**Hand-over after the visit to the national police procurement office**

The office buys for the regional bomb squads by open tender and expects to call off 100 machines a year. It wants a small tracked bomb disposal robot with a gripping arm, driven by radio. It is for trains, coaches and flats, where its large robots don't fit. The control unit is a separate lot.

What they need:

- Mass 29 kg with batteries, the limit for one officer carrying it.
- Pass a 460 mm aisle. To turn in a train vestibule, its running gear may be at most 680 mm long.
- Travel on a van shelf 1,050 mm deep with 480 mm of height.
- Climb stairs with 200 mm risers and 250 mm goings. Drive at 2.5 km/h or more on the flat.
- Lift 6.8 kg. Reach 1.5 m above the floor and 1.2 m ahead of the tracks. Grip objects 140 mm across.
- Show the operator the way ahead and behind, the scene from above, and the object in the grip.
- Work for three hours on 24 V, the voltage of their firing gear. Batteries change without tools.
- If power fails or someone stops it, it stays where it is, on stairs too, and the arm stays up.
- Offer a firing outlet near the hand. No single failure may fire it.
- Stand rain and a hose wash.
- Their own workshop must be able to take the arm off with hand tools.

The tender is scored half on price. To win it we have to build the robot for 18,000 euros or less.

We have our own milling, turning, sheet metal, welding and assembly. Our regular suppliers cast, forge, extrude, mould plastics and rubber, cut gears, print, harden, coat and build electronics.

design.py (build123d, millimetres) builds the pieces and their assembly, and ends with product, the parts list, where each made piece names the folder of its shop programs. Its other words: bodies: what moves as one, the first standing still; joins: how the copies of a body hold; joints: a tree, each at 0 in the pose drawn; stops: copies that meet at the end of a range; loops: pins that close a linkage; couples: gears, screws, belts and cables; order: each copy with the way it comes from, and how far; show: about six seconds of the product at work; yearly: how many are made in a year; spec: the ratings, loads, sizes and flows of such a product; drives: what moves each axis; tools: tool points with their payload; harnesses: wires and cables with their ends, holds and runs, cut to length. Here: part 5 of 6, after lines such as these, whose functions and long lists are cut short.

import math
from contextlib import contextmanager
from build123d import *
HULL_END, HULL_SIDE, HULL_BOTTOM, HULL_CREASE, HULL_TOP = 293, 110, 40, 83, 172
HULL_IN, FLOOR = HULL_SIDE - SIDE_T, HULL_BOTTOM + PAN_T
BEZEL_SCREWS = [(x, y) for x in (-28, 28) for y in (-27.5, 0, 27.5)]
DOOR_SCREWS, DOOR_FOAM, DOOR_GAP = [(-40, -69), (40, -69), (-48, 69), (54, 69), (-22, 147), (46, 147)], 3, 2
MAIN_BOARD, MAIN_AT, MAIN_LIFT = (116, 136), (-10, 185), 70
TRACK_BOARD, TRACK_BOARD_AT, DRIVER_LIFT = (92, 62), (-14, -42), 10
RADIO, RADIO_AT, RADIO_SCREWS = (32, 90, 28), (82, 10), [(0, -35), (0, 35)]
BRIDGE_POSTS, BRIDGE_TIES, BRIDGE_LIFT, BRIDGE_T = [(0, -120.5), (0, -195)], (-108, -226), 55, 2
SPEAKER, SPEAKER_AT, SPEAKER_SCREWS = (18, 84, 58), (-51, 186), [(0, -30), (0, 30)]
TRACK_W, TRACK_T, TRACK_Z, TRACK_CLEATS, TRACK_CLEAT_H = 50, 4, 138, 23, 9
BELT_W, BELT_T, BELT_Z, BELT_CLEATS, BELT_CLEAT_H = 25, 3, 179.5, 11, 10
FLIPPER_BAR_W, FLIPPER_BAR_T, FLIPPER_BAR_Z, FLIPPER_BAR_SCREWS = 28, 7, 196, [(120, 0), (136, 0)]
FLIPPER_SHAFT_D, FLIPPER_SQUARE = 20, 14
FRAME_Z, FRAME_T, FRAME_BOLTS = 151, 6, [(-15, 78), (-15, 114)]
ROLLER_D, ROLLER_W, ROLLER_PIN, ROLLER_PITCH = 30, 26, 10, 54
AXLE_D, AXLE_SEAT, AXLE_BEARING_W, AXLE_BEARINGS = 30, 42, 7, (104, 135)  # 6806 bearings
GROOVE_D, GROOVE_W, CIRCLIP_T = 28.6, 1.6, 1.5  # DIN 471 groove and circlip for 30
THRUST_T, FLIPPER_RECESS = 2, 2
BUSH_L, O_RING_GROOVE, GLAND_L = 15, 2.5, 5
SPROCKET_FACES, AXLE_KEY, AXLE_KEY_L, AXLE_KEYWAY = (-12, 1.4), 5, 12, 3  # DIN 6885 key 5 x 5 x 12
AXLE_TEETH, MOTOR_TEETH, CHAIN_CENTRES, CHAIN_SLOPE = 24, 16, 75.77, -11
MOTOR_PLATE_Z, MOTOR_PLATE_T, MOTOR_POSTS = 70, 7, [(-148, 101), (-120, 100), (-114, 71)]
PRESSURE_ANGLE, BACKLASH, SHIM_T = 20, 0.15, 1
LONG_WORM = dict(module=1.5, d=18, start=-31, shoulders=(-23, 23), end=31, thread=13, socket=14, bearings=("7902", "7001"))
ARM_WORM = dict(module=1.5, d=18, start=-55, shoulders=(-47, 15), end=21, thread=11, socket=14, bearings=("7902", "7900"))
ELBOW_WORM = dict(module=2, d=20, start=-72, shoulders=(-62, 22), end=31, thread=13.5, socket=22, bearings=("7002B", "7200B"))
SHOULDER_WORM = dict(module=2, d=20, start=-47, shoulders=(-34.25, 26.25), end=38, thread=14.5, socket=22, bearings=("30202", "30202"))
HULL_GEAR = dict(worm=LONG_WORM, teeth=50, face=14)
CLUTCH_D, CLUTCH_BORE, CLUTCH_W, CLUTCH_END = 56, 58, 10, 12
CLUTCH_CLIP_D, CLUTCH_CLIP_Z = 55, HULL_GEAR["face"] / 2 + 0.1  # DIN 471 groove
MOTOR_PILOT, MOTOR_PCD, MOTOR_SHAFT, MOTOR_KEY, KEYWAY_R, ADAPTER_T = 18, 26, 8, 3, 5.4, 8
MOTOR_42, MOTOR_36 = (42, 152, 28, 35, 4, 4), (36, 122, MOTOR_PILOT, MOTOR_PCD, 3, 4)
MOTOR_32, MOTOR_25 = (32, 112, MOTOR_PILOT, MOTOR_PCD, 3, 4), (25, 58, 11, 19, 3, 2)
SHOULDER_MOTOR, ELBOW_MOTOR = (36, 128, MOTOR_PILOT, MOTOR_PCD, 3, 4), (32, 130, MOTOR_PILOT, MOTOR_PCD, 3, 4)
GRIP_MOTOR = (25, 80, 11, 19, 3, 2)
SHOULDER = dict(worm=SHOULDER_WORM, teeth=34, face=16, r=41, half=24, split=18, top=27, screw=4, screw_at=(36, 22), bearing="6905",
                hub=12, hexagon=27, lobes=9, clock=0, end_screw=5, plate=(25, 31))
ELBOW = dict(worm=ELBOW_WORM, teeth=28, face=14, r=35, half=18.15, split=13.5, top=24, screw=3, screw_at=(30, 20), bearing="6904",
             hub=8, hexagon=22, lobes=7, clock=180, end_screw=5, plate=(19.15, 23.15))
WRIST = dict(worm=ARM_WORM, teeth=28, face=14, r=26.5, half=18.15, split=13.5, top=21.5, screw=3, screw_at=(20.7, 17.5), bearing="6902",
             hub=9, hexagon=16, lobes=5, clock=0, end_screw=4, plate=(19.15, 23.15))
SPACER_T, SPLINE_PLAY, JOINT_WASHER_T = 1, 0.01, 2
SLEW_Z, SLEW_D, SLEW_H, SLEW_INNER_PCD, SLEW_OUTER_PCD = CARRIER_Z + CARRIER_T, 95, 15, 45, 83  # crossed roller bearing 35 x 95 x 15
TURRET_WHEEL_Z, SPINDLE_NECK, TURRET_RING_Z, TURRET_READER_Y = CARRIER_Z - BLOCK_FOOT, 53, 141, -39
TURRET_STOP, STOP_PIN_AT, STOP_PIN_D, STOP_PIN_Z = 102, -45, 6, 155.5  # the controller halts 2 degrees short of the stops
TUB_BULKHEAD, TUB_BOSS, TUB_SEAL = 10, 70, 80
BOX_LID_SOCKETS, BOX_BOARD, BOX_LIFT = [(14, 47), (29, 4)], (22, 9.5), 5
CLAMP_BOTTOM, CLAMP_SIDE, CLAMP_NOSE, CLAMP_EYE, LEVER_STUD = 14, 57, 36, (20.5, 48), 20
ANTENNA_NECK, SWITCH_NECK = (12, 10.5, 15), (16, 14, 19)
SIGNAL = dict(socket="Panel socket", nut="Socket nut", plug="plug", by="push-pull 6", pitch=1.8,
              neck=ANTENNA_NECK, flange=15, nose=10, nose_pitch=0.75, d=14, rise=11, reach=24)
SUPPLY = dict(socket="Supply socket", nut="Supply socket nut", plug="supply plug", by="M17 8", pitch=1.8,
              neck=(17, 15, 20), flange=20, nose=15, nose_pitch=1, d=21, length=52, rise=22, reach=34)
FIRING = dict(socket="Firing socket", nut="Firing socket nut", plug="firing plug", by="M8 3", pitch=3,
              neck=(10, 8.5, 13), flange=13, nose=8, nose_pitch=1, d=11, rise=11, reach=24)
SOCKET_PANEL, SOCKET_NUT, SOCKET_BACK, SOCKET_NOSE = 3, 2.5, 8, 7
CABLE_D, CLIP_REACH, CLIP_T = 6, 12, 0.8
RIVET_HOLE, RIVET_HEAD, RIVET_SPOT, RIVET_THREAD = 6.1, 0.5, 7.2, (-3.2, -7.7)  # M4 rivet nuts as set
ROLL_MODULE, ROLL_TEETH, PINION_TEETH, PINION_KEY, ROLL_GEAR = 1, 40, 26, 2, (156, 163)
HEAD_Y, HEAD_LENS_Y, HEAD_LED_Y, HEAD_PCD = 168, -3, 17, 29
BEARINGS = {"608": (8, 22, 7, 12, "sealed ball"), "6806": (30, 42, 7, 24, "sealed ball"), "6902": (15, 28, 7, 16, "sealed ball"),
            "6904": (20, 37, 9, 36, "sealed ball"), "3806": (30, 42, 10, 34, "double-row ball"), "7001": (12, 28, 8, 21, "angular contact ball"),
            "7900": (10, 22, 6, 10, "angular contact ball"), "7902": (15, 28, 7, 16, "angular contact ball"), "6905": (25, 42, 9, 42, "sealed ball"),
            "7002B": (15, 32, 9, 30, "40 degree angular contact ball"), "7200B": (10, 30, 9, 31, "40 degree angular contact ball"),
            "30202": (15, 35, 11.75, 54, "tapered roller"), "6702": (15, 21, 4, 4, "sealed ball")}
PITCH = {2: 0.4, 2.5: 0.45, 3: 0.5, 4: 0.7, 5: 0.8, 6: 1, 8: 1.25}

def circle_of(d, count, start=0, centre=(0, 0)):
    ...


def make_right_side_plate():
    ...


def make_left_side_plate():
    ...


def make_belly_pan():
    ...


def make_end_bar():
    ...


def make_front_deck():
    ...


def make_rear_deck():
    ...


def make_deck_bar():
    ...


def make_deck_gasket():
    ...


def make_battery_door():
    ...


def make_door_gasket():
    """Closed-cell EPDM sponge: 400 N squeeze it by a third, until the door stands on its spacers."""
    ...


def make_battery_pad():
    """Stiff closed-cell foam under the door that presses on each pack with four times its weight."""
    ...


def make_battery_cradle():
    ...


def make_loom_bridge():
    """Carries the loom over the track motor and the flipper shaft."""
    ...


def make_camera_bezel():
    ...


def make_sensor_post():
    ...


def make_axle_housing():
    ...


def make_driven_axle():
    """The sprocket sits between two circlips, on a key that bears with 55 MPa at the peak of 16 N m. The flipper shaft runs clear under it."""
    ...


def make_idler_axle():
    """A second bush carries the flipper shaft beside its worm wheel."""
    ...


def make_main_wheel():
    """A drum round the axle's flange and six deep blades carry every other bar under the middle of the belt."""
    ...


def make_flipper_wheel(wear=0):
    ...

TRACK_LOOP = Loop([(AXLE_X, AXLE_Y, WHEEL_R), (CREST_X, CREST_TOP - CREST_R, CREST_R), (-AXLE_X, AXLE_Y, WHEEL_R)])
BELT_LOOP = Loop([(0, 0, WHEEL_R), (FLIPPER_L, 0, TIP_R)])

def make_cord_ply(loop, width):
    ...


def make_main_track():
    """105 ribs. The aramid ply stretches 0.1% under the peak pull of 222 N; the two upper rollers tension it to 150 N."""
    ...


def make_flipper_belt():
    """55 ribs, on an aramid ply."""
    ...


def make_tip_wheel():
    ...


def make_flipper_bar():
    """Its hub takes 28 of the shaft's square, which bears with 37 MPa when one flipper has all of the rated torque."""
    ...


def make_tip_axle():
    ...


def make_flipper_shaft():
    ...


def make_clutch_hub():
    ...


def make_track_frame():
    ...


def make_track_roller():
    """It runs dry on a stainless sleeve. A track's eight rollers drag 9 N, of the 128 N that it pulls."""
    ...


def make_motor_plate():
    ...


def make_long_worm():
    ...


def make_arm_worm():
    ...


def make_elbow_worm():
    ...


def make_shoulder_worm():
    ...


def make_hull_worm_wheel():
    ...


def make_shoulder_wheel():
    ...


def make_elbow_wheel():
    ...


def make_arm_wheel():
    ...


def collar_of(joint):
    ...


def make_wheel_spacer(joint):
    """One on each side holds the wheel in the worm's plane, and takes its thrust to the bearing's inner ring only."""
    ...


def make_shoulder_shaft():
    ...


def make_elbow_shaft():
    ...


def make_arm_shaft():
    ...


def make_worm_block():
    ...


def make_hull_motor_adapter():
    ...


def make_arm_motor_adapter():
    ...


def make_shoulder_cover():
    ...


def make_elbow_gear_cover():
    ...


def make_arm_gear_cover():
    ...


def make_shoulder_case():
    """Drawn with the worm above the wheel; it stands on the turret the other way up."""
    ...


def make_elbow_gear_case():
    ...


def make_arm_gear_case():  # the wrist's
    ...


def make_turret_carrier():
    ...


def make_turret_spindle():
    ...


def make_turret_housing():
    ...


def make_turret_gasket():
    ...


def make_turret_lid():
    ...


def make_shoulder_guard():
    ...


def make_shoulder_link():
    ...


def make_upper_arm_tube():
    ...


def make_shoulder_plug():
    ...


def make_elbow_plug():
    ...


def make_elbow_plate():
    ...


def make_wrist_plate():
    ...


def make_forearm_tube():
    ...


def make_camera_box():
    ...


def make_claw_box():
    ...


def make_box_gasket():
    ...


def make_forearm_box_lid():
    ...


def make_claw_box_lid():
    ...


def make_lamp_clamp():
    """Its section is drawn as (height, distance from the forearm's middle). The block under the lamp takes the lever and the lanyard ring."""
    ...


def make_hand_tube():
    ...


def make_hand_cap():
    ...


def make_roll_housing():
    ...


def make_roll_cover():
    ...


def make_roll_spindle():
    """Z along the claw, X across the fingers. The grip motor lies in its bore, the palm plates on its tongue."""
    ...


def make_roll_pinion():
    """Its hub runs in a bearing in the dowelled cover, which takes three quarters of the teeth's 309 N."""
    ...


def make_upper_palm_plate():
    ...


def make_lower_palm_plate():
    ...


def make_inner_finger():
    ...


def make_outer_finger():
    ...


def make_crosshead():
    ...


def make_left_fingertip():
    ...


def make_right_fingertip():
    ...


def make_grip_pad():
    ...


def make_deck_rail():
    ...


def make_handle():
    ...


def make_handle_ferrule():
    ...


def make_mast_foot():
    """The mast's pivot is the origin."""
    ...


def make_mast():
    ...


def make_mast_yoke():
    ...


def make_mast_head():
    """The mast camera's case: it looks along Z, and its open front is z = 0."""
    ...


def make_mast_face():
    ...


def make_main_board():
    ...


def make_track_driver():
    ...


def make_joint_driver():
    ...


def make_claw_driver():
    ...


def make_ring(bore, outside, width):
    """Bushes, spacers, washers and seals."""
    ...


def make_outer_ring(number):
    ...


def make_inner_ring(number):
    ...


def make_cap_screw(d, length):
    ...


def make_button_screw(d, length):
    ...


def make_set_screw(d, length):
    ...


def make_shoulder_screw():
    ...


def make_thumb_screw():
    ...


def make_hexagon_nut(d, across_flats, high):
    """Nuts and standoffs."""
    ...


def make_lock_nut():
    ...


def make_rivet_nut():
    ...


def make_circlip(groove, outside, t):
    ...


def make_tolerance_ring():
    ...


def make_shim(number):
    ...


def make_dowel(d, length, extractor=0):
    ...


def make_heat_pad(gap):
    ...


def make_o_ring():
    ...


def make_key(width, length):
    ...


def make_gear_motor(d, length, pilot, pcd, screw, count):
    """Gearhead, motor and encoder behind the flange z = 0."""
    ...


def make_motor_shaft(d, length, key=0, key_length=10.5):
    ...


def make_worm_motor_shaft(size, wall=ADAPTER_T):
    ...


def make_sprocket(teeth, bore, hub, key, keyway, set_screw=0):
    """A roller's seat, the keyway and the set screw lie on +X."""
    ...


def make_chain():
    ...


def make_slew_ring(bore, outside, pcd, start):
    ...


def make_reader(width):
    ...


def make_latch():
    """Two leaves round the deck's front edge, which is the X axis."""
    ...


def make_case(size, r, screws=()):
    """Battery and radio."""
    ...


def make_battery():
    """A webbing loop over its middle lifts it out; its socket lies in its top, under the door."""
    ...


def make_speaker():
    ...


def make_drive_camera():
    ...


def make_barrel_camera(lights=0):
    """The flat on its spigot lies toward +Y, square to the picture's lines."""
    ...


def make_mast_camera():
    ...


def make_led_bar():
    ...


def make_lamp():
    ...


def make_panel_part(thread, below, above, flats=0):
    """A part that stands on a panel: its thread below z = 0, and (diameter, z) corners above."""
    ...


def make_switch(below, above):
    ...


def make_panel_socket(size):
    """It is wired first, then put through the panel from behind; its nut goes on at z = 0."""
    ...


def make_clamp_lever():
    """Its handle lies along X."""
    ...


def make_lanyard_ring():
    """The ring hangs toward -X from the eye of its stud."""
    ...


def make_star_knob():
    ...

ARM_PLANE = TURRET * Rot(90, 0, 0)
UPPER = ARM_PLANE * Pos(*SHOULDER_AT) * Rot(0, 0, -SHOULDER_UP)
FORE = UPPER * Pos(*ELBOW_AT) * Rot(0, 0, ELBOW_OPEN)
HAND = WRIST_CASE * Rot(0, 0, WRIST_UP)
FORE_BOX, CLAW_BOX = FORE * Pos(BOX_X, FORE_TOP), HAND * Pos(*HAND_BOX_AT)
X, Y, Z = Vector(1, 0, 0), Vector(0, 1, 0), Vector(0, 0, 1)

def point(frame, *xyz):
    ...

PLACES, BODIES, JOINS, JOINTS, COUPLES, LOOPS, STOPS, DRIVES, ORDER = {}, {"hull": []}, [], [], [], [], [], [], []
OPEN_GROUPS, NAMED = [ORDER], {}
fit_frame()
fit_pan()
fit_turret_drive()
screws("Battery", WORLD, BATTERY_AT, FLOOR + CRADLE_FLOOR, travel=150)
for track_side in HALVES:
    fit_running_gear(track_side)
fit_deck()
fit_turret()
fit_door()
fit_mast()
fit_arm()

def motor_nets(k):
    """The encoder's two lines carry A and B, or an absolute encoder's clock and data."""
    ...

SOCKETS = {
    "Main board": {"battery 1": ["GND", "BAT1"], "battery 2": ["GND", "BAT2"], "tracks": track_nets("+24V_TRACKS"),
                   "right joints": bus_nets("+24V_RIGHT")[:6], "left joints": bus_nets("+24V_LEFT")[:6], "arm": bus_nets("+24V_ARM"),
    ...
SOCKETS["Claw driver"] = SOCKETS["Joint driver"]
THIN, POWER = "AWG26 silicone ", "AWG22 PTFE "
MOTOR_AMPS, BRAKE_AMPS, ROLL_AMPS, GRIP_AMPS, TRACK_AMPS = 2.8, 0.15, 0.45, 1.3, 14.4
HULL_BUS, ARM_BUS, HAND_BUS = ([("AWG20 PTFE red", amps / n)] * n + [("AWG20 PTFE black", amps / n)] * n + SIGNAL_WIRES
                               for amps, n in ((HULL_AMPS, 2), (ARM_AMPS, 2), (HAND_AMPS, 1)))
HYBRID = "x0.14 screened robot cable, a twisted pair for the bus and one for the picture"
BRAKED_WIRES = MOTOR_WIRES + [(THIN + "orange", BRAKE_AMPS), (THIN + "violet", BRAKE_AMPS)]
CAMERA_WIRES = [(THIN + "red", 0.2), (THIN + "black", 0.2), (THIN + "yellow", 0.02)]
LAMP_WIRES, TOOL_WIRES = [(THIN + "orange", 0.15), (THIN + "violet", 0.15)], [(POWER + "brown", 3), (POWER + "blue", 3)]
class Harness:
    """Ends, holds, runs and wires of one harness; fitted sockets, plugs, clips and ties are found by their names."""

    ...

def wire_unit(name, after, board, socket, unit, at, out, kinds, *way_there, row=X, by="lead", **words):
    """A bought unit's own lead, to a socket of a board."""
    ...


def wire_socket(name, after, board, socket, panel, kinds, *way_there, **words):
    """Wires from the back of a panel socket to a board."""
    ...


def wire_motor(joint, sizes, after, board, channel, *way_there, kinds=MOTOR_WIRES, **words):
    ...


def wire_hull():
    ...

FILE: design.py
def wire_boxes():
    fore, claw, laid, camera = "Joint driver-3", "Claw driver-1", "@forearm box", CAMERA_WIRES + [(THIN + "green", 0.02)]
    wire_motor("elbow", ELBOW_MOTOR, laid, fore, 1, 145, point(FORE_BOX, -45, -14, -2), point(FORE_BOX, -32, 2, -2), point(FORE_BOX, -37, 20, -3), kinds=BRAKED_WIRES)
    wire_motor("wrist", MOTOR_32, laid, fore, 2, 80, point(FORE_BOX, -22, -14, 2), point(FORE_BOX, -31, 2, 2))
    wire_socket("Forearm bus in", laid, fore, "bus in", "forearm", ARM_BUS, 62, point(FORE_BOX, -18, 12, 44), point(FORE_BOX, -24, 20, 34), point(FORE_BOX, -36, 28, 30))
    wire_socket("Forearm bus out", laid, fore, "bus out", "forearm floor", HAND_BUS, 26)
    wire_socket("Lamp socket", laid, fore, "lamp", "lamp", LAMP_WIRES, 66, point(FORE_BOX, -20, 22, -6), point(FORE_BOX, -30, 18, -18), point(FORE_BOX, -36, 16, -3))
    wire_unit("Arm camera", "Zoom camera-1", fore, "camera", "Zoom camera-1", (0, 0, -20), -Z, camera, 50)
    laid, grip = "@hand box", [("AWG24 silicone red", GRIP_AMPS), ("AWG24 silicone black", GRIP_AMPS)]
    feed = Harness("Hand bus in", laid)
    NAMED["hand wall"]["after"] = NAMED["hand wall"]["on"]
    feed.plug("plug", claw, "bus in")
    feed.run("hand wall", 115, point(HAND, 94, -14, 17), point(HAND, 96, 8, 18), point(HAND, 95, 19, 6), point(HAND, 93, 26, -6), point(HAND, 82, 48, -10), "plug")
    feed.wires("plug", "hand wall", HAND_BUS[:1])
    feed.wires("plug", "hand wall", HAND_BUS[1:], 4, 2)
    wire_unit("Claw camera", "Claw camera-1", claw, "camera", "Claw camera-1", (0, 0, -20), -Z, camera, 50)
    wire_motor("claw roll", MOTOR_25, laid, claw, 1, 160, point(HAND, 72, -28, -14), point(HAND, 80, -8, -19), point(HAND, 84, 15, -14),
               point(HAND, 85, 27, -11), point(HAND, 79, 48, -35))
    wire_unit("Slip ring", laid, claw, "motor 2", "Slip ring-1", (6.25, 0, 5), X, grip, 95, point(HAND, 83, 20, -5), point(HAND, 84, 29, -8), point(HAND, 79, 34, -40), row=Y)
    rotor = Harness("Grip motor", "@hand cap")
    rotor.nets["ring"] = motor_nets(2)
    rotor.lead("ring", "Slip ring rotor-1", (0, 4, 19.3), Y)
    rotor.lead("motor", NAMED["grip"][0], (0, 9, -GRIP_MOTOR[1] - 1), Y, by="solder")
    rotor.run("ring", 22, "motor")
    rotor.wires("ring", "motor", grip)
    head = Harness("Mast head", "LED bar-1")
    head.nets["mast head"] = SOCKETS["Main board"]["mast"]
    head.lead("camera", "Mast camera-1", (0, 13, -6), -Z)
    head.lead("light", "LED bar-1", (8, 0, 0), -Z)
    for end, length, kinds, first in (("camera", 64, CAMERA_WIRES, 1), ("light", 71, LAMP_WIRES, 4)):
        head.run("mast head", length, end)
        head.wires("mast head", end, kinds, first)


def wire_outside():
    main = SOCKETS["Main board"]
    for s, side, end in ((1, "right", "forearm plug"), (-1, "left", "terminal")):
        cable = Harness("Arm cable" if s > 0 else "Tool cable")
        if s < 0:
            cable.lead(end, "Tool terminal-1", (14, -1, 5), X, Y)
        cable.run(f"turret {side} plug", *([105] if s > 0 else [112, point(ARM_PLANE, 20, 200, -49)]), f"{side} guard clip",
                  250, point(ARM_PLANE, 102, 246, s * 60), point(ARM_PLANE, 60, 268, s * 84), point(ARM_PLANE, 14, 282, s * 64), f"{side} link clip",
                  142, point(UPPER, -135, 65, s * 33), f"{side} arm clip 1", 151, f"{side} arm clip 2",
                  385, point(UPPER, -455, 30, s * 45), point(UPPER, -530, 10, s * 85), point(UPPER, -565, 50, s * 62), f"{side} elbow clip",
                  *([204] if s > 0 else [167, "tool clip", 118]), end)
        if s > 0:
            cable.cable("8" + HYBRID, CABLE_D, "turret right plug", end, main["arm"], ARM_BUS)
        else:
            cable.cable("2x0.5 robot cable", CABLE_D, "turret left plug", end, main["tool"], TOOL_WIRES)
    wrist = Harness("Wrist cable")
    wrist.run("forearm floor plug", 40, "wrist clip", 215, point(FORE, 440, 20, 40), "hand clip", 84, "hand wall plug")
    wrist.cable("6" + HYBRID, CABLE_D, "forearm floor plug", "hand wall plug", SOCKETS["Joint driver"]["bus out"], HAND_BUS)
    lamp = Harness("Lamp cable")
    lamp.lead("unit", "Arm lamp-1", (0, 0, 0), -Z)
    lamp.run("unit", 135, point(FORE, 230, 73, 60), point(FORE, 256, 110, 46), "lamp plug")
    lamp.cable("2x0.25 cable", 5, "lamp plug", "unit", SOCKETS["Joint driver"]["lamp"], LAMP_WIRES)
    mast = Harness("Mast cable")
    mast.run("rear wall plug", 160, "mast clip", 135, "mast head plug")
    mast.cable("5x0.25 cable", CABLE_D, "rear wall plug", "mast head plug", main["mast"], CAMERA_WIRES + LAMP_WIRES)


# Rails: two 24 V packs, each by AWG12, a 20 A fuse and a 40 A relay -> the 40 A bus relay -> tracks 20 A (three AWG16 a pole),
#   right and left joints 7.5 A each and arm 10 A (two 0.5 mm2 cores and contacts a pole) -> hand 4 A; tool 4 A. The blade fuses lie under the battery door.
#   The controller reads both packs: it closes the fuller one's relay, and the other's once the two are within 0.3 V. An unused plug stays dead.
#   On one pack it holds the sum of the currents that the drivers report to 17 A; the fuse backs that up.
#   A diode from each pack -> 3 A fuse -> power switch -> 12 V 2 A (radio, drive and mast cameras, mast light, speaker), 5 V 1 A (readers), 3.3 V.
# Stop: power switch -> stop button -> RUN, which feeds the three relays' coils, the bus's precharge, the track brakes and the track bridges' gate drivers.
#   Without it two contacts in series open, the track bridges turn off, their brakes close and the worms hold, whatever the controllers do.
#   The controller reads the voltage behind each contact at every start, and doesn't run with one welded; its watchdog opens all three relays.
# Tool: key switch -> fire relay (by the controller) -> arm relay (by the radio's own output; at rest it breaks both poles and shorts the posts).
#   Its plugs, a JST VH on the board and an M8 on the turret, are the only ones of their kinds and fit no socket that carries a supply.
# Track driver (two bridges limited to 12 A, brakes behind a 1 A fuse): each track motor with its encoder and brake, by the motor's own lead.
# Joint drivers (two bridges that report their current and limit it to 3.6 A, one brake output; motor, encoder and brake by one lead):
#   1 shoulder (hull loom) and front flippers, 2 rear flippers and turret, 3 elbow, wrist, arm camera and lamp (arm cable).
# Claw driver (wrist cable): claw roll limited to 0.6 A, claw camera and, through the slip ring, the grip limited to 1.9 A; its current gives the grip's force.
# Main board: front camera, front flipper reader and turret reader by the hull loom; the rear ones, the mast and the deck's parts by their own leads.
# Angles are known at power-up: flippers and turret by rings behind their clutches, the other axes by battery-free multi-turn encoders.
wire_hull()
wire_boxes()
wire_outside()


def made(material, finish, *names, **more):
    return {name: {"folder": name.lower().replace(" ", "_"), "material": material, "finish": finish, **more} for name in names}


def bought(name, material, finish, grams, *threads, **more):
    return {"bought": name, "material": material, "finish": finish, "grams": grams, **({"threads": list(threads)} if threads else {}), **more}


def thread(male, d, start, end, pitch=None):
    return {"male": male, "d": d, "pitch": pitch or PITCH[d], "from": list(start), "to": list(end)}


def tapped_holes(d, points, z0, z1):
    return [thread(False, d, (x, y, z0), (x, y, z1)) for x, y in points]


def panel_thread(d, length, pitch=1):
    return thread(True, d, (0, 0, 0), (0, 0, -length), pitch)


def gear_motor(piece, name, sizes, grams, shaft_grams, *shaft_threads):
    return {piece: bought(name, "steel", "dark grey paint", grams, *tapped_holes(sizes[4], circle_of(sizes[3], sizes[5]), 0, -8)),
            piece + " shaft": bought(name, "steel", "steel", shaft_grams, *shaft_threads)}


def panel_nut(d, grams):
    return bought(f"thin panel nut M{d} x 1", "brass", "nickel", grams, thread(False, d, (0, 0, 0), (0, 0, SOCKET_NUT), 1))


def connector(size, name, socket_grams, nut_grams, **plugs):
    d, nose, pitch = size["neck"][0], size["nose"], size["nose_pitch"]
    threads = thread(True, d, (0, 0, -SOCKET_PANEL), (0, 0, SOCKET_NUT), 1), thread(True, nose, (0, 0, SOCKET_NUT), (0, 0, SOCKET_NOSE), pitch)
    return {size["socket"]: bought(f"sealed rear-mounting panel socket with flats, {name}", "brass", "nickel", socket_grams, *threads),
            size["nut"]: panel_nut(d, nut_grams),
            **{f"{form} {size['plug']}": bought(f"sealed {form.lower()} cable plug, {name}", "TPU", "black plastic", grams, thread(False, nose, (0, 0, 0), (0, 0, 5), pitch))
               for form, grams in plugs.items()}}


def worm_wheel(gear, bore, grams):
    name = f"throated worm wheel, aluminium bronze CuAl10Ni, module {gear['worm']['module']}, {gear['teeth']} teeth, single start right hand, {bore}"
    return bought(name, "bronze", "bronze", grams)


BLACK, BRIGHT, STEEL, RUBBER = "#1e1f22 anodised", "stainless steel", "steel", "#2b2b2c rubber"
STANDARDS = {"Cap screw": ("ISO4762", BRIGHT), "Button screw": ("ISO7380", BRIGHT), "Black screw": ("ISO7380", "blackened steel"),
             "Set screw": ("ISO4026", "blackened steel"), "Nut": ("ISO4032", BRIGHT), "Lock nut": ("ISO7040", BRIGHT), "Washer": ("ISO7089", BRIGHT),
             "Dowel": ("ISO2338", BRIGHT)}
TURRET_BEARING = "slewing ring RU66 with crossed rollers, bore 35, outside 95, 15 high"
SLIP_RING = "capsule slip ring 12.5 mm with flange and driving flats, 2 ways, 2 A"
PIECES = {
    **made("aluminium 6061-T6", BLACK, "Right side plate", "Left side plate", "Front deck", "Rear deck", "Axle housing", "Track frame", "Shoulder cover",
           "Elbow gear case", "Elbow gear cover", "Arm gear case", "Arm gear cover", "Turret housing", "Shoulder plug", "Elbow plug", "Camera box", "Claw box", "Lamp clamp", "Hand cap", "Roll housing",
           "Roll cover", "Deck rail", "Mast foot", "Mast", "Mast yoke", "Mast head", "Upper arm tube", "Forearm tube", "Hand tube"),
    **made("aluminium 6061-T6", "aluminium", "End bar", "Sensor post", "Motor plate", "Worm block", "Hull motor adapter", "Arm motor adapter", "Turret carrier",
           "Deck bar"),
    **made("aluminium 5052-H32", BLACK, "Battery door", "Camera bezel", "Turret lid", "Shoulder guard", "Forearm box lid", "Claw box lid", "Mast face", "Loom bridge"),
    **made("aluminium 5052-H32", "#1e1f22 paint", "Belly pan"),
    **made("aluminium 7075-T6", BLACK, "Driven axle", "Idler axle", "Flipper shaft", "Flipper bar", "Shoulder link", "Elbow plate", "Wrist plate", "Roll spindle",
           "Upper palm plate", "Lower palm plate", "Inner finger", "Outer finger", "Shoulder case"),
    **made("aluminium 7075-T6", "aluminium", "Clutch hub", "Turret spindle"),
    **made("aluminium 6061-T6", "#d9a233 anodised", "Left fingertip", "Right fingertip"),
    **made("case-hardening steel 16MnCr5", STEEL, "Long worm", "Shoulder worm", "Elbow worm", "Arm worm"),
    **made("alloy steel 42CrMo4", "zinc steel", "Shoulder shaft", "Elbow shaft", "Arm shaft"),
    **made("alloy steel 42CrMo4", "blackened steel", "Roll pinion"),
    **made("phosphor bronze", "bronze", "Crosshead"),
    **made("stainless steel 303", BRIGHT, "Tip axle"),
    **made("stainless steel 304", BRIGHT, "Handle", "Handle ferrule"),
    **made("acetal (POM)", "black plastic", "Tip wheel", "Track roller"),
    **made("PA6-GF30", "black plastic", "Main wheel", "Flipper wheel"),
    **made("PA12", "black plastic", "Battery cradle", "Slip ring fork"),
    **made("rubber NR", RUBBER, "Main track", "Flipper belt", "Grip pad"),
    **made("rubber EPDM", RUBBER, "Deck gasket", "Turret gasket", "Box gasket"),
    **made("foam", "dark grey foam", "Battery pad", "Door gasket"),
    **made("FR4", "green", "Main board", "Track driver", "Joint driver", "Claw driver"),
    **{piece: {"bought": f"{STANDARDS[kind][0]} {size}", "finish": STANDARDS[kind][1]}
       for piece in PLACES for kind, _, size in [piece.rpartition(" ")] if kind in STANDARDS},
    **{f"Bearing {number} {ring} ring": bought(f"{kind} bearing {number}, {bore} x {outside} x {width}", "bearing steel", STEEL, round(grams * share))
       for number, (bore, outside, width, grams, kind) in BEARINGS.items() for ring, share in (("outer", 0.65), ("inner", 0.35))},
    **gear_motor("Track motor", "planetary gear motor 42 mm, 24 V, 150 W, 175 rpm, 6.6 N m, spring brake, encoder", MOTOR_42, 880, 30),
    **gear_motor("Flipper motor", "planetary gear motor 36 mm, 24 V, 60 W, 150 rpm, 2.8 N m, encoder", MOTOR_36, 590, 14),
    **gear_motor("Shoulder motor", "planetary gear motor 36 mm, 24 V, 60 W, 40 rpm, 10.5 N m, spring brake, multi-turn absolute encoder", SHOULDER_MOTOR, 770, 18),
    **gear_motor("Gear motor 32", "planetary gear motor 32 mm, 24 V, 60 W, 125 rpm, 3.3 N m, encoder", MOTOR_32, 440, 14),
    **gear_motor("Elbow motor", "planetary gear motor 32 mm, 24 V, 60 W, 58 rpm, 7.2 N m, spring brake, multi-turn absolute encoder", ELBOW_MOTOR, 515, 17),
    **gear_motor("Wrist motor", "planetary gear motor 32 mm, 24 V, 60 W, 125 rpm, 3.3 N m, multi-turn absolute encoder", MOTOR_32, 445, 14),
    **gear_motor("Roll motor", "planetary gear motor 25 mm, 24 V, 10 W, 15 rpm, 4 N m, multi-turn absolute encoder", MOTOR_25, 135, 10),
    **gear_motor("Grip motor", "gear motor 25 mm with thrust bearing and M8 spindle, 24 V, 30 W, 240 rpm, 900 N", GRIP_MOTOR, 185, 27,
                 thread(True, 8, (0, 0, 20), (0, 0, 62))),
    "Hull worm wheel": worm_wheel(HULL_GEAR, f"bore {CLUTCH_BORE}", 205),
    "Shoulder wheel": worm_wheel(SHOULDER, f"hexagon bore {SHOULDER['hexagon']}", 415),
    "Elbow wheel": worm_wheel(ELBOW, f"hexagon bore {ELBOW['hexagon']}", 232),
    "Arm wheel": worm_wheel(WRIST, f"hexagon bore {WRIST['hexagon']}", 138),
    **{f"Shim {number}": bought(f"laminated peel shim {BEARINGS[number][1] - 5} x {BEARINGS[number][1]} x {SHIM_T}", "steel", STEEL, 1.5)
       for number in ("7902", "7002B", "30202")},
    "Track cord": bought("endless aramid cord ply 48.5 x 0.8, 1346 long, rubberised", "fabric", RUBBER, 62),
    "Belt cord": bought("endless aramid cord ply 23.5 x 0.8, 705 long, rubberised", "fabric", RUBBER, 16),
    "Turret bearing outer ring": bought(TURRET_BEARING, "bearing steel", STEEL, 371),
    "Turret bearing inner ring": bought(TURRET_BEARING, "bearing steel", STEEL, 249, *tapped_holes(4, circle_of(SLEW_INNER_PCD, 8, 22.5), SLEW_H, 0)),
    "Axle seal": bought("rotary shaft seal 32 x 42 x 7, NBR", "rubber NBR", RUBBER, 8),
    "Turret seal": bought("rotary shaft seal 70 x 80 x 5, NBR", "rubber NBR", RUBBER, 12),
    "Roll seal": bought("rotary shaft seal 35 x 42 x 4, NBR", "rubber NBR", RUBBER, 4),
    "Shaft O-ring": {"bought": "ORING 20x1.8", "material": "rubber NBR"},
    "Axle bush": bought("wrapped bronze bush 20 x 23 x 15", "bronze", "bronze", 12),
    "Gland bush": bought("bronze bush 20 x 23 x 5", "bronze", "bronze", 4),
    "Circlip": bought("external circlip DIN 471 30 x 1.5", "spring steel", "blackened steel", 3, flexible=True),
    "Clutch circlip": bought("external circlip DIN 471 58 x 2", "spring steel", "blackened steel", 13, flexible=True),
    "Stop pin": bought("hardened dowel ISO 8734 6 x 16", "steel", STEEL, 3.5),
    "Key": bought("parallel key DIN 6885 A 6 x 6 x 18", "steel", STEEL, 5),
    "Tolerance ring": bought("split tolerance ring 56 x 58 x 10, as slip clutch", "spring steel", STEEL, 7, flexible=True),
    "Axle sprocket": bought("sprocket 04C-1, 24 teeth, bore 30, keyway 5", "steel", STEEL, 70),
    "Axle key": bought("parallel key DIN 6885 A 5 x 5 x 12", "steel", STEEL, 2),
    "Motor sprocket": bought("sprocket 04C-1, 16 teeth, bore 12, keyway 4, M5 set screw", "steel", STEEL, 40, thread(False, 5, (7.8, 0, -8), (12, 0, -8))),
    "Drive chain": bought("roller chain 04C-1, simplex, 44 pitches", "steel", "grey steel", 40),
    "Motor spacer": bought("aluminium spacer 5.3 x 10 x 25", "aluminium", "aluminium", 4),
    "Frame spacer": bought("aluminium spacer 8.4 x 20 x 41", "aluminium", BLACK, 30),
    "Roller screw": {"bought": "ISO4762 M5x40", "finish": "blackened steel"},
    "Roller sleeve": bought(f"stainless spacer 5.3 x {ROLLER_PIN} x {ROLLER_W}", "stainless steel", BRIGHT, 11.5),
    "Roller washer": bought("large washer 5.3 x 15 x 1.2", "stainless steel", "blackened steel", 1.4),
    "Thrust washer": bought("polymer thrust washer 20 x 28 x 2", "acetal (POM)", "black plastic", 0.8),
    "Tip washer": bought("large washer 4.3 x 12 x 1", "stainless steel", BRIGHT, 0.8),
    "Door washer": bought("bonded seal M5, 5.7 x 10 x 1, nitrile", "stainless steel", BRIGHT, 0.3),
    "Case bolt": {"bought": "ISO4762 M6x20 12.9", "finish": "zinc flake steel"},
    "Rivet nut": bought("blind rivet nut M4, reduced head, sheet 0.5-3, steel", "zinc steel", "zinc steel", 1.1, *tapped_holes(4, [(0, 0)], *RIVET_THREAD), set=True),
    **{f"Sealing screw M{d}x{length}": bought(f"sealing button screw M{d}x{length} with an O-ring under its head", "stainless steel", BRIGHT, grams, panel_thread(d, length, None))
       for d, length, grams in ((3, 6, 0.5), (3, 8, 0.6), (3, 10, 0.7), (4, 10, 1.3))},
    "End washer": bought("large washer 5.3 x 20 x 1.2", "stainless steel", "blackened steel", 3),
    "Joint washer": bought("thick washer 5.3 x 25 x 2", "stainless steel", "blackened steel", 7),
    "Wrist washer": bought("thick washer 4.3 x 16 x 2", "stainless steel", "blackened steel", 3),
    **{f"{name} wheel spacer": bought(f"ground spacer ring {BEARINGS[joint['bearing']][0]} x {collar_of(joint)} x {SPACER_T}", "steel", STEEL, grams)
       for name, joint, grams in (("Shoulder", SHOULDER, 1.7), ("Elbow", ELBOW, 1.4), ("Arm", WRIST, 0.6))},
    "Pull dowel 8x20": bought("dowel with M5 extractor thread ISO 8735 8 x 20", "stainless steel", "blackened steel", 6.5),
    "Pull dowel 6x16": bought("dowel with M4 extractor thread ISO 8735 6 x 16", "stainless steel", "blackened steel", 3),
    "Door spacer": bought("aluminium spacer 5.3 x 8 x 2", "aluminium", "aluminium", 0.2),
    "Hull heat pad": bought("self-adhesive thermal pad 25 x 12 x 11, 6 W/m K", "silicone", "grey rubber", 10),
    "Box heat pad": bought("self-adhesive thermal pad 25 x 12 x 5.5, 6 W/m K", "silicone", "grey rubber", 5),
    "Keeper washer": bought("large washer 3.2 x 9 x 0.8", "stainless steel", BRIGHT, 0.4),
    "Friction washer": bought("fibre friction washer 8.2 x 20 x 1", "fibre", "brown plastic", 0.4),
    "Short standoff": bought(f"hexagon standoff M3 x {DRIVER_LIFT}", "brass", "brass", 1.6, *tapped_holes(3, [(0, 0)], 0, DRIVER_LIFT)),
    "Bridge standoff": bought(f"hexagon standoff M3 x {BRIDGE_LIFT}", "aluminium", "aluminium", 3, *tapped_holes(3, [(0, 0)], 0, BRIDGE_LIFT)),
    "Long standoff": bought(f"hexagon standoff M3 x {MAIN_LIFT}", "aluminium", "aluminium", 4, *tapped_holes(3, [(0, 0)], 0, MAIN_LIFT)),
    "Shoulder screw": bought("shoulder screw 4 x 16, M3", "stainless steel", BRIGHT, 2.6, thread(True, 3, (0, 0, -16), (0, 0, -20))),
    "Thumb screw": bought("knurled thumb screw M5 x 10", "stainless steel", "blackened steel", 11, panel_thread(5, 10, None)),
    "Clamp lever": bought(f"flat clamping lever 30, M5 x {LEVER_STUD} stud", "stainless steel", "blackened steel", 12, panel_thread(5, LEVER_STUD, None)),
    "Lanyard ring": bought("lanyard ring 24 on an M4 stud", "stainless steel", "blackened steel", 18, panel_thread(4, 8, None)),
    "Star knob": bought("star knob 40, five lobes, M8x25 stud", "PA6", "black plastic", 32, panel_thread(8, 25, None)),
    "Deck latch": bought("stainless corner latch 47 x 30", "stainless steel", BRIGHT, 36),
    "Arm rest": bought("rubber buffer 20 x 17, M4 stud", "rubber", RUBBER, 9, panel_thread(4, 8, None)),
    "Accessory stud": bought("quick-release stud 16 x 15, M4", "stainless steel", "blackened steel", 12, panel_thread(4, 8, None)),
    "Vent": bought("membrane vent M12 x 1, IP67", "PA6", "black plastic", 4, panel_thread(12, 4)),
    "Turret encoder ring": bought("magnetic encoder ring 59, bore 53", "steel", STEEL, 28),
    "Turret reader": bought("absolute magnetic encoder reader, side-looking, 5 V, PWM output", "PA6", "black plastic", 12),
    "Encoder ring": bought("magnetic encoder ring 51, bore 20", "steel", STEEL, 60),
    "Encoder reader": bought("absolute magnetic encoder reader, 5 V, PWM output", "PA6", "black plastic", 10),
    "Battery": bought("LiFePO4 battery pack 24 V 5.55 Ah with protection board, thermistor, XT60 socket and pull loop", "ABS", "blue plastic", 1400),
    "Radio": bought("data and video radio 900 MHz / 2.4 GHz with a fail-safe switch output, 12 V 6 W", "aluminium", "aluminium", 120, *tapped_holes(3, RADIO_SCREWS, 0, 8)),
    "Antenna": bought("low bulkhead antenna M12 x 1 with flats, panel seal and lead", "TPU", "black plastic", 18, panel_thread(12, 10)),
    "Intercom": bought("weatherproof speaker 8 ohm 1 W with microphone", "ABS", "black plastic", 70, *tapped_holes(3, SPEAKER_SCREWS, 0, 8)),
    "Power switch": bought("sealed latching push switch 16 mm with flats and panel seal, 36 V 5 A", "stainless steel", "blackened steel", 14, panel_thread(16, 16)),
    "Arming switch": bought("sealed key switch 16 mm with flats and panel seal, 36 V 5 A", "stainless steel", "blackened steel", 22, panel_thread(16, 16)),
    "Stop button": bought("emergency stop button 16 mm with flats and panel seal, 1 NC with direct opening, 30 V 3 A", "PA6", "red plastic", 18, panel_thread(16, 14)),
    "Drive camera": bought("drive camera 976 x 582 with infrared ring, 12 V 2 W", "aluminium", BLACK, 70, *tapped_holes(4, [p for p in BEZEL_SCREWS if p[1] <= 0], 0, -7)),
    "Zoom camera": bought("arm camera 720 x 480 with zoom by serial command, 18 mm spigot with flat and seal, 24 V 2 W", "aluminium", BLACK, 40),
    "Claw camera": bought("claw camera 640 x 480 with a switched ring of white LEDs, 18 mm spigot with flat and seal, 24 V 2 W", "aluminium", BLACK, 32),
    "Mast camera": bought("camera module 1024 x 768, 12 V 1.5 W", "aluminium", BLACK, 20, *tapped_holes(2.5, circle_of(HEAD_PCD, 3, 30), 0, -6)),
    "LED bar": bought("potted bar of six white LEDs, 12 V 1 W", "PC", "#e6e2b8 plastic", 1),
    "Arm lamp": bought("LED spot lamp 24 V 3 W, with lead", "aluminium", BLACK, 80),
    **connector(SIGNAL, "signal connector, 6 poles, 5 A", 7, 2, Angled=12),
    **connector(SUPPLY, "M17 power connector, screened, 8 poles, 14 A", 16, 3, Angled=48, Straight=42),
    **connector(FIRING, "M8 connector, 3 poles, 4 A", 5, 1.5, Angled=8),
    "Switch nut": panel_nut(SWITCH_NECK[0], 2.5),
    "Tool terminal": bought("two-pole binding post block with cable, 24 V 5 A", "PA6", "black plastic", 15),
    "Cable clip": bought("stainless P-clip 6 mm, M4", "stainless steel", BRIGHT, 3),
    "Tie mount": bought("self-adhesive tie mount 19 x 19", "PA6", "black plastic", 1),
    "Slip ring": bought(SLIP_RING, "ABS", "black plastic", 6),
    "Slip ring rotor": bought(SLIP_RING, "ABS", "black plastic", 2),
}


def copies(name, piece):
    return [place * piece for place in PLACES[name]]


if __name__ == "__main__":
    assembly = Compound(children=[
        *copies("Right side plate", make_right_side_plate()),  # Right side plate
        *copies("Left side plate", make_left_side_plate()),  # Left side plate
        *copies("Front deck", make_front_deck()),  # Front deck
        *copies("Rear deck", make_rear_deck()),  # Rear deck
        *copies("Axle housing", make_axle_housing()),  # Axle housing
        *copies("Track frame", make_track_frame()),  # Track frame
        *copies("Shoulder cover", make_shoulder_cover()),  # Shoulder cover
        *copies("Elbow gear case", make_elbow_gear_case()),  # Elbow gear case
        *copies("Elbow gear cover", make_elbow_gear_cover()),  # Elbow gear cover
        *copies("Arm gear case", make_arm_gear_case()),  # Arm gear case
        *copies("Arm gear cover", make_arm_gear_cover()),  # Arm gear cover
        *copies("Turret housing", make_turret_housing()),  # Turret housing
        *copies("Shoulder plug", make_shoulder_plug()),  # Shoulder plug
        *copies("Elbow plug", make_elbow_plug()),  # Elbow plug
        *copies("Camera box", make_camera_box()),  # Camera box
        *copies("Claw box", make_claw_box()),  # Claw box
        *copies("Lamp clamp", make_lamp_clamp()),  # Lamp clamp
        *copies("Hand cap", make_hand_cap()),  # Hand cap
        *copies("Roll housing", make_roll_housing()),  # Roll housing
        *copies("Roll cover", make_roll_cover()),  # Roll cover
        *copies("Deck rail", make_deck_rail()),  # Deck rail
        *copies("Mast foot", make_mast_foot()),  # Mast foot
        *copies("Mast", make_mast()),  # Mast
        *copies("Mast yoke", make_mast_yoke()),  # Mast yoke
        *copies("Mast head", make_mast_head()),  # Mast head
        *copies("Upper arm tube", make_upper_arm_tube()),  # Upper arm tube
        *copies("Forearm tube", make_forearm_tube()),  # Forearm tube
        *copies("Hand tube", make_hand_tube()),  # Hand tube

        *copies("End bar", make_end_bar()),  # End bar
        *copies("Sensor post", make_sensor_post()),  # Sensor post
        *copies("Motor plate", make_motor_plate()),  # Motor plate
        *copies("Worm block", make_worm_block()),  # Worm block
        *copies("Hull motor adapter", make_hull_motor_adapter()),  # Hull motor adapter
        *copies("Arm motor adapter", make_arm_motor_adapter()),  # Arm motor adapter
        *copies("Turret carrier", make_turret_carrier()),  # Turret carrier
        *copies("Deck bar", make_deck_bar()),  # Deck bar
        *copies("Battery door", make_battery_door()),  # Battery door
        *copies("Camera bezel", make_camera_bezel()),  # Camera bezel
        *copies("Turret lid", make_turret_lid()),  # Turret lid
        *copies("Shoulder guard", make_shoulder_guard()),  # Shoulder guard
        *copies("Forearm box lid", make_forearm_box_lid()),  # Forearm box lid
        *copies("Claw box lid", make_claw_box_lid()),  # Claw box lid
        *copies("Mast face", make_mast_face()),  # Mast face
        *copies("Loom bridge", make_loom_bridge()),  # Loom bridge
        *copies("Belly pan", make_belly_pan()),  # Belly pan
        *copies("Driven axle", make_driven_axle()),  # Driven axle
        *copies("Idler axle", make_idler_axle()),  # Idler axle
        *copies("Flipper shaft", make_flipper_shaft()),  # Flipper shaft
        *copies("Flipper bar", make_flipper_bar()),  # Flipper bar
        *copies("Shoulder link", make_shoulder_link()),  # Shoulder link
        *copies("Elbow plate", make_elbow_plate()),  # Elbow plate
        *copies("Wrist plate", make_wrist_plate()),  # Wrist plate
        *copies("Roll spindle", make_roll_spindle()),  # Roll spindle
        *copies("Upper palm plate", make_upper_palm_plate()),  # Upper palm plate
        *copies("Lower palm plate", make_lower_palm_plate()),  # Lower palm plate
        *copies("Inner finger", make_inner_finger()),  # Inner finger
        *copies("Outer finger", make_outer_finger()),  # Outer finger
        *copies("Shoulder case", make_shoulder_case()),  # Shoulder case
        *copies("Clutch hub", make_clutch_hub()),  # Clutch hub
        *copies("Turret spindle", make_turret_spindle()),  # Turret spindle
        *copies("Left fingertip", make_left_fingertip()),  # Left fingertip
        *copies("Right fingertip", make_right_fingertip()),  # Right fingertip
        *copies("Long worm", make_long_worm()),  # Long worm
        *copies("Shoulder worm", make_shoulder_worm()),  # Shoulder worm
        *copies("Elbow worm", make_elbow_worm()),  # Elbow worm
        *copies("Arm worm", make_arm_worm()),  # Arm worm
        *copies("Shoulder shaft", make_shoulder_shaft()),  # Shoulder shaft
        *copies("Elbow shaft", make_elbow_shaft()),  # Elbow shaft
        *copies("Arm shaft", make_arm_shaft()),  # Arm shaft
        *copies("Hull worm wheel", make_hull_worm_wheel()),  # Hull worm wheel
        *copies("Shoulder wheel", make_shoulder_wheel()),  # Shoulder wheel
        *copies("Elbow wheel", make_elbow_wheel()),  # Elbow wheel
        *copies("Arm wheel", make_arm_wheel()),  # Arm wheel
        *copies("Roll pinion", make_roll_pinion()),  # Roll pinion
        *copies("Crosshead", make_crosshead()),  # Crosshead
        *copies("Tip axle", make_tip_axle()),  # Tip axle
        *copies("Handle", make_handle()),  # Handle
        *copies("Handle ferrule", make_handle_ferrule()),  # Handle ferrule
        *copies("Tip wheel", make_tip_wheel()),  # Tip wheel
        *copies("Track roller", make_track_roller()),  # Track roller
        *copies("Main wheel", make_main_wheel()),  # Main wheel
        *copies("Flipper wheel", make_flipper_wheel()),  # Flipper wheel
        *copies("Battery cradle", make_battery_cradle()),  # Battery cradle
        *copies("Main track", make_main_track()),  # Main track
        *copies("Flipper belt", make_flipper_belt()),  # Flipper belt
        *copies("Grip pad", make_grip_pad()),  # Grip pad
        *copies("Deck gasket", make_deck_gasket()),  # Deck gasket
        *copies("Door gasket", make_door_gasket()),  # Door gasket
        *copies("Turret gasket", make_turret_gasket()),  # Turret gasket
        *copies("Box gasket", make_box_gasket()),  # Box gasket
        *copies("Battery pad", make_battery_pad()),  # Battery pad
        *copies("Main board", make_main_board()),  # Main board
        *copies("Track driver", make_track_driver()),  # Track driver
        *copies("Joint driver", make_joint_driver()),  # Joint driver
        *copies("Claw driver", make_claw_driver()),  # Claw driver
        *copies("Track cord", make_cord_ply(TRACK_LOOP, TRACK_W)),  # Track cord
        *copies("Belt cord", make_cord_ply(BELT_LOOP, BELT_W)),  # Belt cord
        *copies("Cap screw M4x10", make_cap_screw(4, 10)),  # Cap screw M4x10
        *copies("Set screw M5x6", make_set_screw(5, 6)),  # Set screw M5x6
        *copies("Button screw M4x12", make_button_screw(4, 12)),  # Button screw M4x12
        *copies("Set screw M5x5", make_set_screw(5, 5)),  # Set screw M5x5
        *copies("Cap screw M5x40", make_cap_screw(5, 40)),  # Cap screw M5x40
        *copies("Cap screw M4x12", make_cap_screw(4, 12)),  # Cap screw M4x12
        *copies("Cap screw M3x10", make_cap_screw(3, 10)),  # Cap screw M3x10
        *copies("Cap screw M4x16", make_cap_screw(4, 16)),  # Cap screw M4x16
        *copies("Cap screw M5x10", make_cap_screw(5, 10)),  # Cap screw M5x10
        *copies("Cap screw M3x16", make_cap_screw(3, 16)),  # Cap screw M3x16
        *copies("Nut M3", make_hexagon_nut(3, 5.5, 2.4)),  # Nut M3
        *copies("Button screw M3x5", make_button_screw(3, 5)),  # Button screw M3x5
        *copies("Button screw M4x8", make_button_screw(4, 8)),  # Button screw M4x8
        *copies("Cap screw M4x18", make_cap_screw(4, 18)),  # Cap screw M4x18
        *copies("Cap screw M4x45", make_cap_screw(4, 45)),  # Cap screw M4x45
        *copies("Button screw M5x16", make_button_screw(5, 16)),  # Button screw M5x16
        *copies("Washer M5", make_ring(5.3, 10, 1)),  # Washer M5
        *copies("Washer M8", make_ring(8.4, 16, 1.6)),  # Washer M8
        *copies("Lock nut M5", make_lock_nut()),  # Lock nut M5
        *copies("Cap screw M8x55", make_cap_screw(8, 55)),  # Cap screw M8x55
        *copies("Cap screw M5x22", make_cap_screw(5, 22)),  # Cap screw M5x22
        *copies("Button screw M4x6", make_button_screw(4, 6)),  # Button screw M4x6
        *copies("Button screw M6x12", make_button_screw(6, 12)),  # Button screw M6x12
        *copies("Button screw M5x10", make_button_screw(5, 10)),  # Button screw M5x10
        *copies("Button screw M3x8", make_button_screw(3, 8)),  # Button screw M3x8
        *copies("Black screw M4x16", make_button_screw(4, 16)),  # Black screw M4x16
        *copies("Cap screw M5x16", make_cap_screw(5, 16)),  # Cap screw M5x16
        *copies("Dowel 3x10", make_dowel(3, 10)),  # Dowel 3x10
        *copies("Dowel 4x14", make_dowel(4, 14)),  # Dowel 4x14
        *copies("Dowel 4x20", make_dowel(4, 20)),  # Dowel 4x20
        *copies("Pull dowel 8x20", make_dowel(8, 20, 5)),  # Pull dowel 8x20
        *copies("Pull dowel 6x16", make_dowel(6, 16, 4)),  # Pull dowel 6x16
        *copies("Dowel 6x12", make_dowel(6, 12)),  # Dowel 6x12
        *copies("Stop pin", make_dowel(STOP_PIN_D, 16)),  # Stop pin
        *copies("Cap screw M5x20", make_cap_screw(5, 20)),  # Cap screw M5x20
        *copies("Cap screw M4x14", make_cap_screw(4, 14)),  # Cap screw M4x14
        *copies("Cap screw M3x14", make_cap_screw(3, 14)),  # Cap screw M3x14
        *copies("Cap screw M4x8", make_cap_screw(4, 8)),  # Cap screw M4x8
        *copies("Button screw M2.5x8", make_button_screw(2.5, 8)),  # Button screw M2.5x8
        *copies("Black screw M2.5x8", make_button_screw(2.5, 8)),  # Black screw M2.5x8
        *copies("Black screw M4x8", make_button_screw(4, 8)),  # Black screw M4x8
        *copies("Cap screw M3x6", make_cap_screw(3, 6)),  # Cap screw M3x6
        *copies("Button screw M4x10", make_button_screw(4, 10)),  # Button screw M4x10
        *copies("Button screw M3x6", make_button_screw(3, 6)),  # Button screw M3x6
        *copies("Cap screw M3x20", make_cap_screw(3, 20)),  # Cap screw M3x20
        *copies("Cap screw M3x22", make_cap_screw(3, 22)),  # Cap screw M3x22
        *copies("Set screw M4x4", make_set_screw(4, 4)),  # Set screw M4x4
        *copies("Black screw M5x16", make_button_screw(5, 16)),  # Black screw M5x16
        *copies("Button screw M6x16", make_button_screw(6, 16)),  # Button screw M6x16
        *copies("Black screw M3x8", make_button_screw(3, 8)),  # Black screw M3x8
        *copies("Bearing 608 outer ring", make_outer_ring("608")),  # Bearing 608 outer ring
        *copies("Bearing 608 inner ring", make_inner_ring("608")),  # Bearing 608 inner ring
        *copies("Bearing 6806 outer ring", make_outer_ring("6806")),  # Bearing 6806 outer ring
        *copies("Bearing 6806 inner ring", make_inner_ring("6806")),  # Bearing 6806 inner ring
        *copies("Bearing 6902 outer ring", make_outer_ring("6902")),  # Bearing 6902 outer ring
        *copies("Bearing 6902 inner ring", make_inner_ring("6902")),  # Bearing 6902 inner ring
        *copies("Bearing 6904 outer ring", make_outer_ring("6904")),  # Bearing 6904 outer ring
        *copies("Bearing 6904 inner ring", make_inner_ring("6904")),  # Bearing 6904 inner ring
        *copies("Bearing 3806 outer ring", make_outer_ring("3806")),  # Bearing 3806 outer ring
        *copies("Bearing 3806 inner ring", make_inner_ring("3806")),  # Bearing 3806 inner ring
        *copies("Bearing 7001 outer ring", make_outer_ring("7001")),  # Bearing 7001 outer ring
        *copies("Bearing 7001 inner ring", make_inner_ring("7001")),  # Bearing 7001 inner ring
        *copies("Bearing 7900 outer ring", make_outer_ring("7900")),  # Bearing 7900 outer ring
        *copies("Bearing 7900 inner ring", make_inner_ring("7900")),  # Bearing 7900 inner ring
        *copies("Bearing 7902 outer ring", make_outer_ring("7902")),  # Bearing 7902 outer ring
        *copies("Bearing 7902 inner ring", make_inner_ring("7902")),  # Bearing 7902 inner ring
        *copies("Bearing 6905 outer ring", make_outer_ring("6905")),  # Bearing 6905 outer ring
        *copies("Bearing 6905 inner ring", make_inner_ring("6905")),  # Bearing 6905 inner ring
        *copies("Bearing 7002B outer ring", make_outer_ring("7002B")),  # Bearing 7002B outer ring
        *copies("Bearing 7002B inner ring", make_inner_ring("7002B")),  # Bearing 7002B inner ring
        *copies("Bearing 7200B outer ring", make_outer_ring("7200B")),  # Bearing 7200B outer ring
        *copies("Bearing 7200B inner ring", make_inner_ring("7200B")),  # Bearing 7200B inner ring
        *copies("Bearing 30202 outer ring", make_outer_ring("30202")),  # Bearing 30202 outer ring
        *copies("Bearing 30202 inner ring", make_inner_ring("30202")),  # Bearing 30202 inner ring
        *copies("Bearing 6702 outer ring", make_outer_ring("6702")),  # Bearing 6702 outer ring
        *copies("Bearing 6702 inner ring", make_inner_ring("6702")),  # Bearing 6702 inner ring
        *copies("Shim 7902", make_shim("7902")),  # Shim 7902
        *copies("Shim 7002B", make_shim("7002B")),  # Shim 7002B
        *copies("Shim 30202", make_shim("30202")),  # Shim 30202
        *copies("Track motor", make_gear_motor(*MOTOR_42)),  # Track motor
        *copies("Track motor shaft", make_motor_shaft(12, 25, key=4)),  # Track motor shaft
        *copies("Flipper motor", make_gear_motor(*MOTOR_36)),  # Flipper motor
        *copies("Flipper motor shaft", make_worm_motor_shaft(LONG_WORM)),  # Flipper motor shaft
        *copies("Shoulder motor", make_gear_motor(*SHOULDER_MOTOR)),  # Shoulder motor
        *copies("Shoulder motor shaft", make_worm_motor_shaft(SHOULDER_WORM, TUB_BULKHEAD)),  # Shoulder motor shaft
        *copies("Gear motor 32", make_gear_motor(*MOTOR_32)),  # Gear motor 32
        *copies("Gear motor 32 shaft", make_worm_motor_shaft(LONG_WORM)),  # Gear motor 32 shaft
        *copies("Elbow motor", make_gear_motor(*ELBOW_MOTOR)),  # Elbow motor
        *copies("Elbow motor shaft", make_worm_motor_shaft(ELBOW_WORM)),  # Elbow motor shaft
        *copies("Wrist motor", make_gear_motor(*MOTOR_32)),  # Wrist motor
        *copies("Wrist motor shaft", make_worm_motor_shaft(ARM_WORM)),  # Wrist motor shaft
        *copies("Roll motor", make_gear_motor(*MOTOR_25)),  # Roll motor
        *copies("Roll motor shaft", make_motor_shaft(MOTOR_SHAFT, 30, key=PINION_KEY)),  # Roll motor shaft
        *copies("Grip motor", make_gear_motor(*GRIP_MOTOR)),  # Grip motor
        *copies("Grip motor shaft", make_motor_shaft(8, 62)),  # Grip motor shaft
        *copies("Turret bearing outer ring", make_slew_ring(66.1, SLEW_D, SLEW_OUTER_PCD, 0)),  # Turret bearing outer ring
        *copies("Turret bearing inner ring", make_slew_ring(35, 66, SLEW_INNER_PCD, 22.5)),  # Turret bearing inner ring
        *copies("Axle seal", make_ring(32, AXLE_SEAT + 0.08, 7)),  # Axle seal
        *copies("Turret seal", make_ring(TUB_BOSS, TUB_SEAL + 0.08, 5)),  # Turret seal
        *copies("Roll seal", make_ring(35, 42.08, 4)),  # Roll seal
        *copies("Shaft O-ring", make_o_ring()),  # Shaft O-ring
        *copies("Axle bush", make_ring(20.02, 23.07, BUSH_L)),  # Axle bush
        *copies("Gland bush", make_ring(20.02, 23.07, GLAND_L)),  # Gland bush
        *copies("Circlip", make_circlip(GROOVE_D, 35.5, CIRCLIP_T)),  # Circlip
        *copies("Clutch circlip", make_circlip(CLUTCH_CLIP_D, 66, 2)),  # Clutch circlip
        *copies("Key", make_key(6, 18)),  # Key
        *copies("Axle key", make_key(AXLE_KEY, AXLE_KEY_L)),  # Axle key
        *copies("Tolerance ring", make_tolerance_ring()),  # Tolerance ring
        *copies("Axle sprocket", make_sprocket(AXLE_TEETH, AXLE_D, 41, AXLE_KEY, 2.3)),  # Axle sprocket
        *copies("Motor sprocket", make_sprocket(MOTOR_TEETH, 12, 24, 4, 1.8, set_screw=5)),  # Motor sprocket
        *copies("Drive chain", make_chain()),  # Drive chain
        *copies("Motor spacer", make_ring(5.3, 10, HULL_IN - MOTOR_PLATE_Z - MOTOR_PLATE_T)),  # Motor spacer
        *copies("Frame spacer", make_ring(8.4, 20, FRAME_Z - HULL_SIDE)),  # Frame spacer
        *copies("Roller screw", make_cap_screw(5, 40)),  # Roller screw
        *copies("Roller sleeve", make_ring(5.3, ROLLER_PIN, ROLLER_W)),  # Roller sleeve
        *copies("Roller washer", make_ring(5.3, 15, 1.2)),  # Roller washer
        *copies("Thrust washer", make_ring(FLIPPER_SHAFT_D + 0.1, FLIPPER_BAR_W, THRUST_T)),  # Thrust washer
        *copies("Tip washer", make_ring(4.3, 12, 1)),  # Tip washer
        *copies("Door washer", make_ring(5.7, 10, 1)),  # Door washer
        *copies("Case bolt", make_cap_screw(6, 20)),  # Case bolt
        *copies("Rivet nut", make_rivet_nut()),  # Rivet nut
        *copies("Sealing screw M3x6", make_button_screw(3, 6)),  # Sealing screw M3x6
        *copies("Sealing screw M3x8", make_button_screw(3, 8)),  # Sealing screw M3x8
        *copies("Sealing screw M3x10", make_button_screw(3, 10)),  # Sealing screw M3x10
        *copies("Sealing screw M4x10", make_button_screw(4, 10)),  # Sealing screw M4x10
        *copies("End washer", make_ring(5.3, 20, 1.2)),  # End washer
        *copies("Joint washer", make_ring(5.3, 25, JOINT_WASHER_T)),  # Joint washer
        *copies("Wrist washer", make_ring(4.3, 16, JOINT_WASHER_T)),  # Wrist washer
        *copies("Shoulder wheel spacer", make_wheel_spacer(SHOULDER)),  # Shoulder wheel spacer
        *copies("Elbow wheel spacer", make_wheel_spacer(ELBOW)),  # Elbow wheel spacer
        *copies("Arm wheel spacer", make_wheel_spacer(WRIST)),  # Arm wheel spacer
        *copies("Door spacer", make_ring(5.3, 8, DOOR_GAP)),  # Door spacer
        *copies("Hull heat pad", make_heat_pad(DRIVER_LIFT)),  # Hull heat pad
        *copies("Box heat pad", make_heat_pad(BOX_LIFT)),  # Box heat pad
        *copies("Keeper washer", make_ring(3.2, 9, 0.8)),  # Keeper washer
        *copies("Friction washer", make_ring(8.2, 20, 1)),  # Friction washer
        *copies("Short standoff", make_hexagon_nut(3, 5.5, DRIVER_LIFT)),  # Short standoff
        *copies("Bridge standoff", make_hexagon_nut(3, 5.5, BRIDGE_LIFT)),  # Bridge standoff
        *copies("Long standoff", make_hexagon_nut(3, 5.5, MAIN_LIFT)),  # Long standoff
        *copies("Shoulder screw", make_shoulder_screw()),  # Shoulder screw
        *copies("Thumb screw", make_thumb_screw()),  # Thumb screw
        *copies("Clamp lever", make_clamp_lever()),  # Clamp lever
        *copies("Lanyard ring", make_lanyard_ring()),  # Lanyard ring
        *copies("Star knob", make_star_knob()),  # Star knob
        *copies("Deck latch", make_latch()),  # Deck latch
        *copies("Arm rest", make_panel_part(4, 8, [(20, 0), (20, 17, 1.5), (8, 17), (8, 10)])),  # Arm rest
        *copies("Accessory stud", make_panel_part(4, 8, [(16, 0), (16, 7, 1), (8, 7), (8, 11), (11, 11), (11, 15, 1)])),  # Accessory stud
        *copies("Vent", make_panel_part(12, 4, [(17, 0), (17, 4, 0.5), (10, 4), (10, 7), (13, 7), (13, 11, 1)])),  # Vent
        *copies("Turret encoder ring", make_ring(SPINDLE_NECK, 59, 8)),  # Turret encoder ring
        *copies("Turret reader", make_reader(18)),  # Turret reader
        *copies("Encoder ring", make_ring(FLIPPER_SHAFT_D, 51, 8)),  # Encoder ring
        *copies("Encoder reader", make_reader(12)),  # Encoder reader
        *copies("Battery", make_battery()),  # Battery
        *copies("Arming switch", make_switch(16, [(19, 0), (19, 3, 0.8), (9, 3), (9, 1)])),  # Arming switch
        *copies("Radio", make_case(RADIO, 3, RADIO_SCREWS)),  # Radio
        *copies("Antenna", make_panel_part(ANTENNA_NECK[0], 10, [(20, 0), (20, 8), (13, 12), (10, 60, 2)], ANTENNA_NECK[1])),  # Antenna
        *copies("Intercom", make_speaker()),  # Intercom
        *copies("Power switch", make_switch(16, [(19, 0), (19, 2, 0.8), (13, 2), (13, 3)])),  # Power switch
        *copies("Stop button", make_switch(14, [(20, 0), (20, 5), (14, 5), (14, 10), (26, 10), (26, 18, 3)])),  # Stop button
        *copies("Drive camera", make_drive_camera()),  # Drive camera
        *copies("Zoom camera", make_barrel_camera()),  # Zoom camera
        *copies("Claw camera", make_barrel_camera(lights=8)),  # Claw camera
        *copies("Mast camera", make_mast_camera()),  # Mast camera
        *copies("LED bar", make_led_bar()),  # LED bar
        *copies("Arm lamp", make_lamp()),  # Arm lamp
        *copies("Panel socket", make_panel_socket(SIGNAL)),  # Panel socket
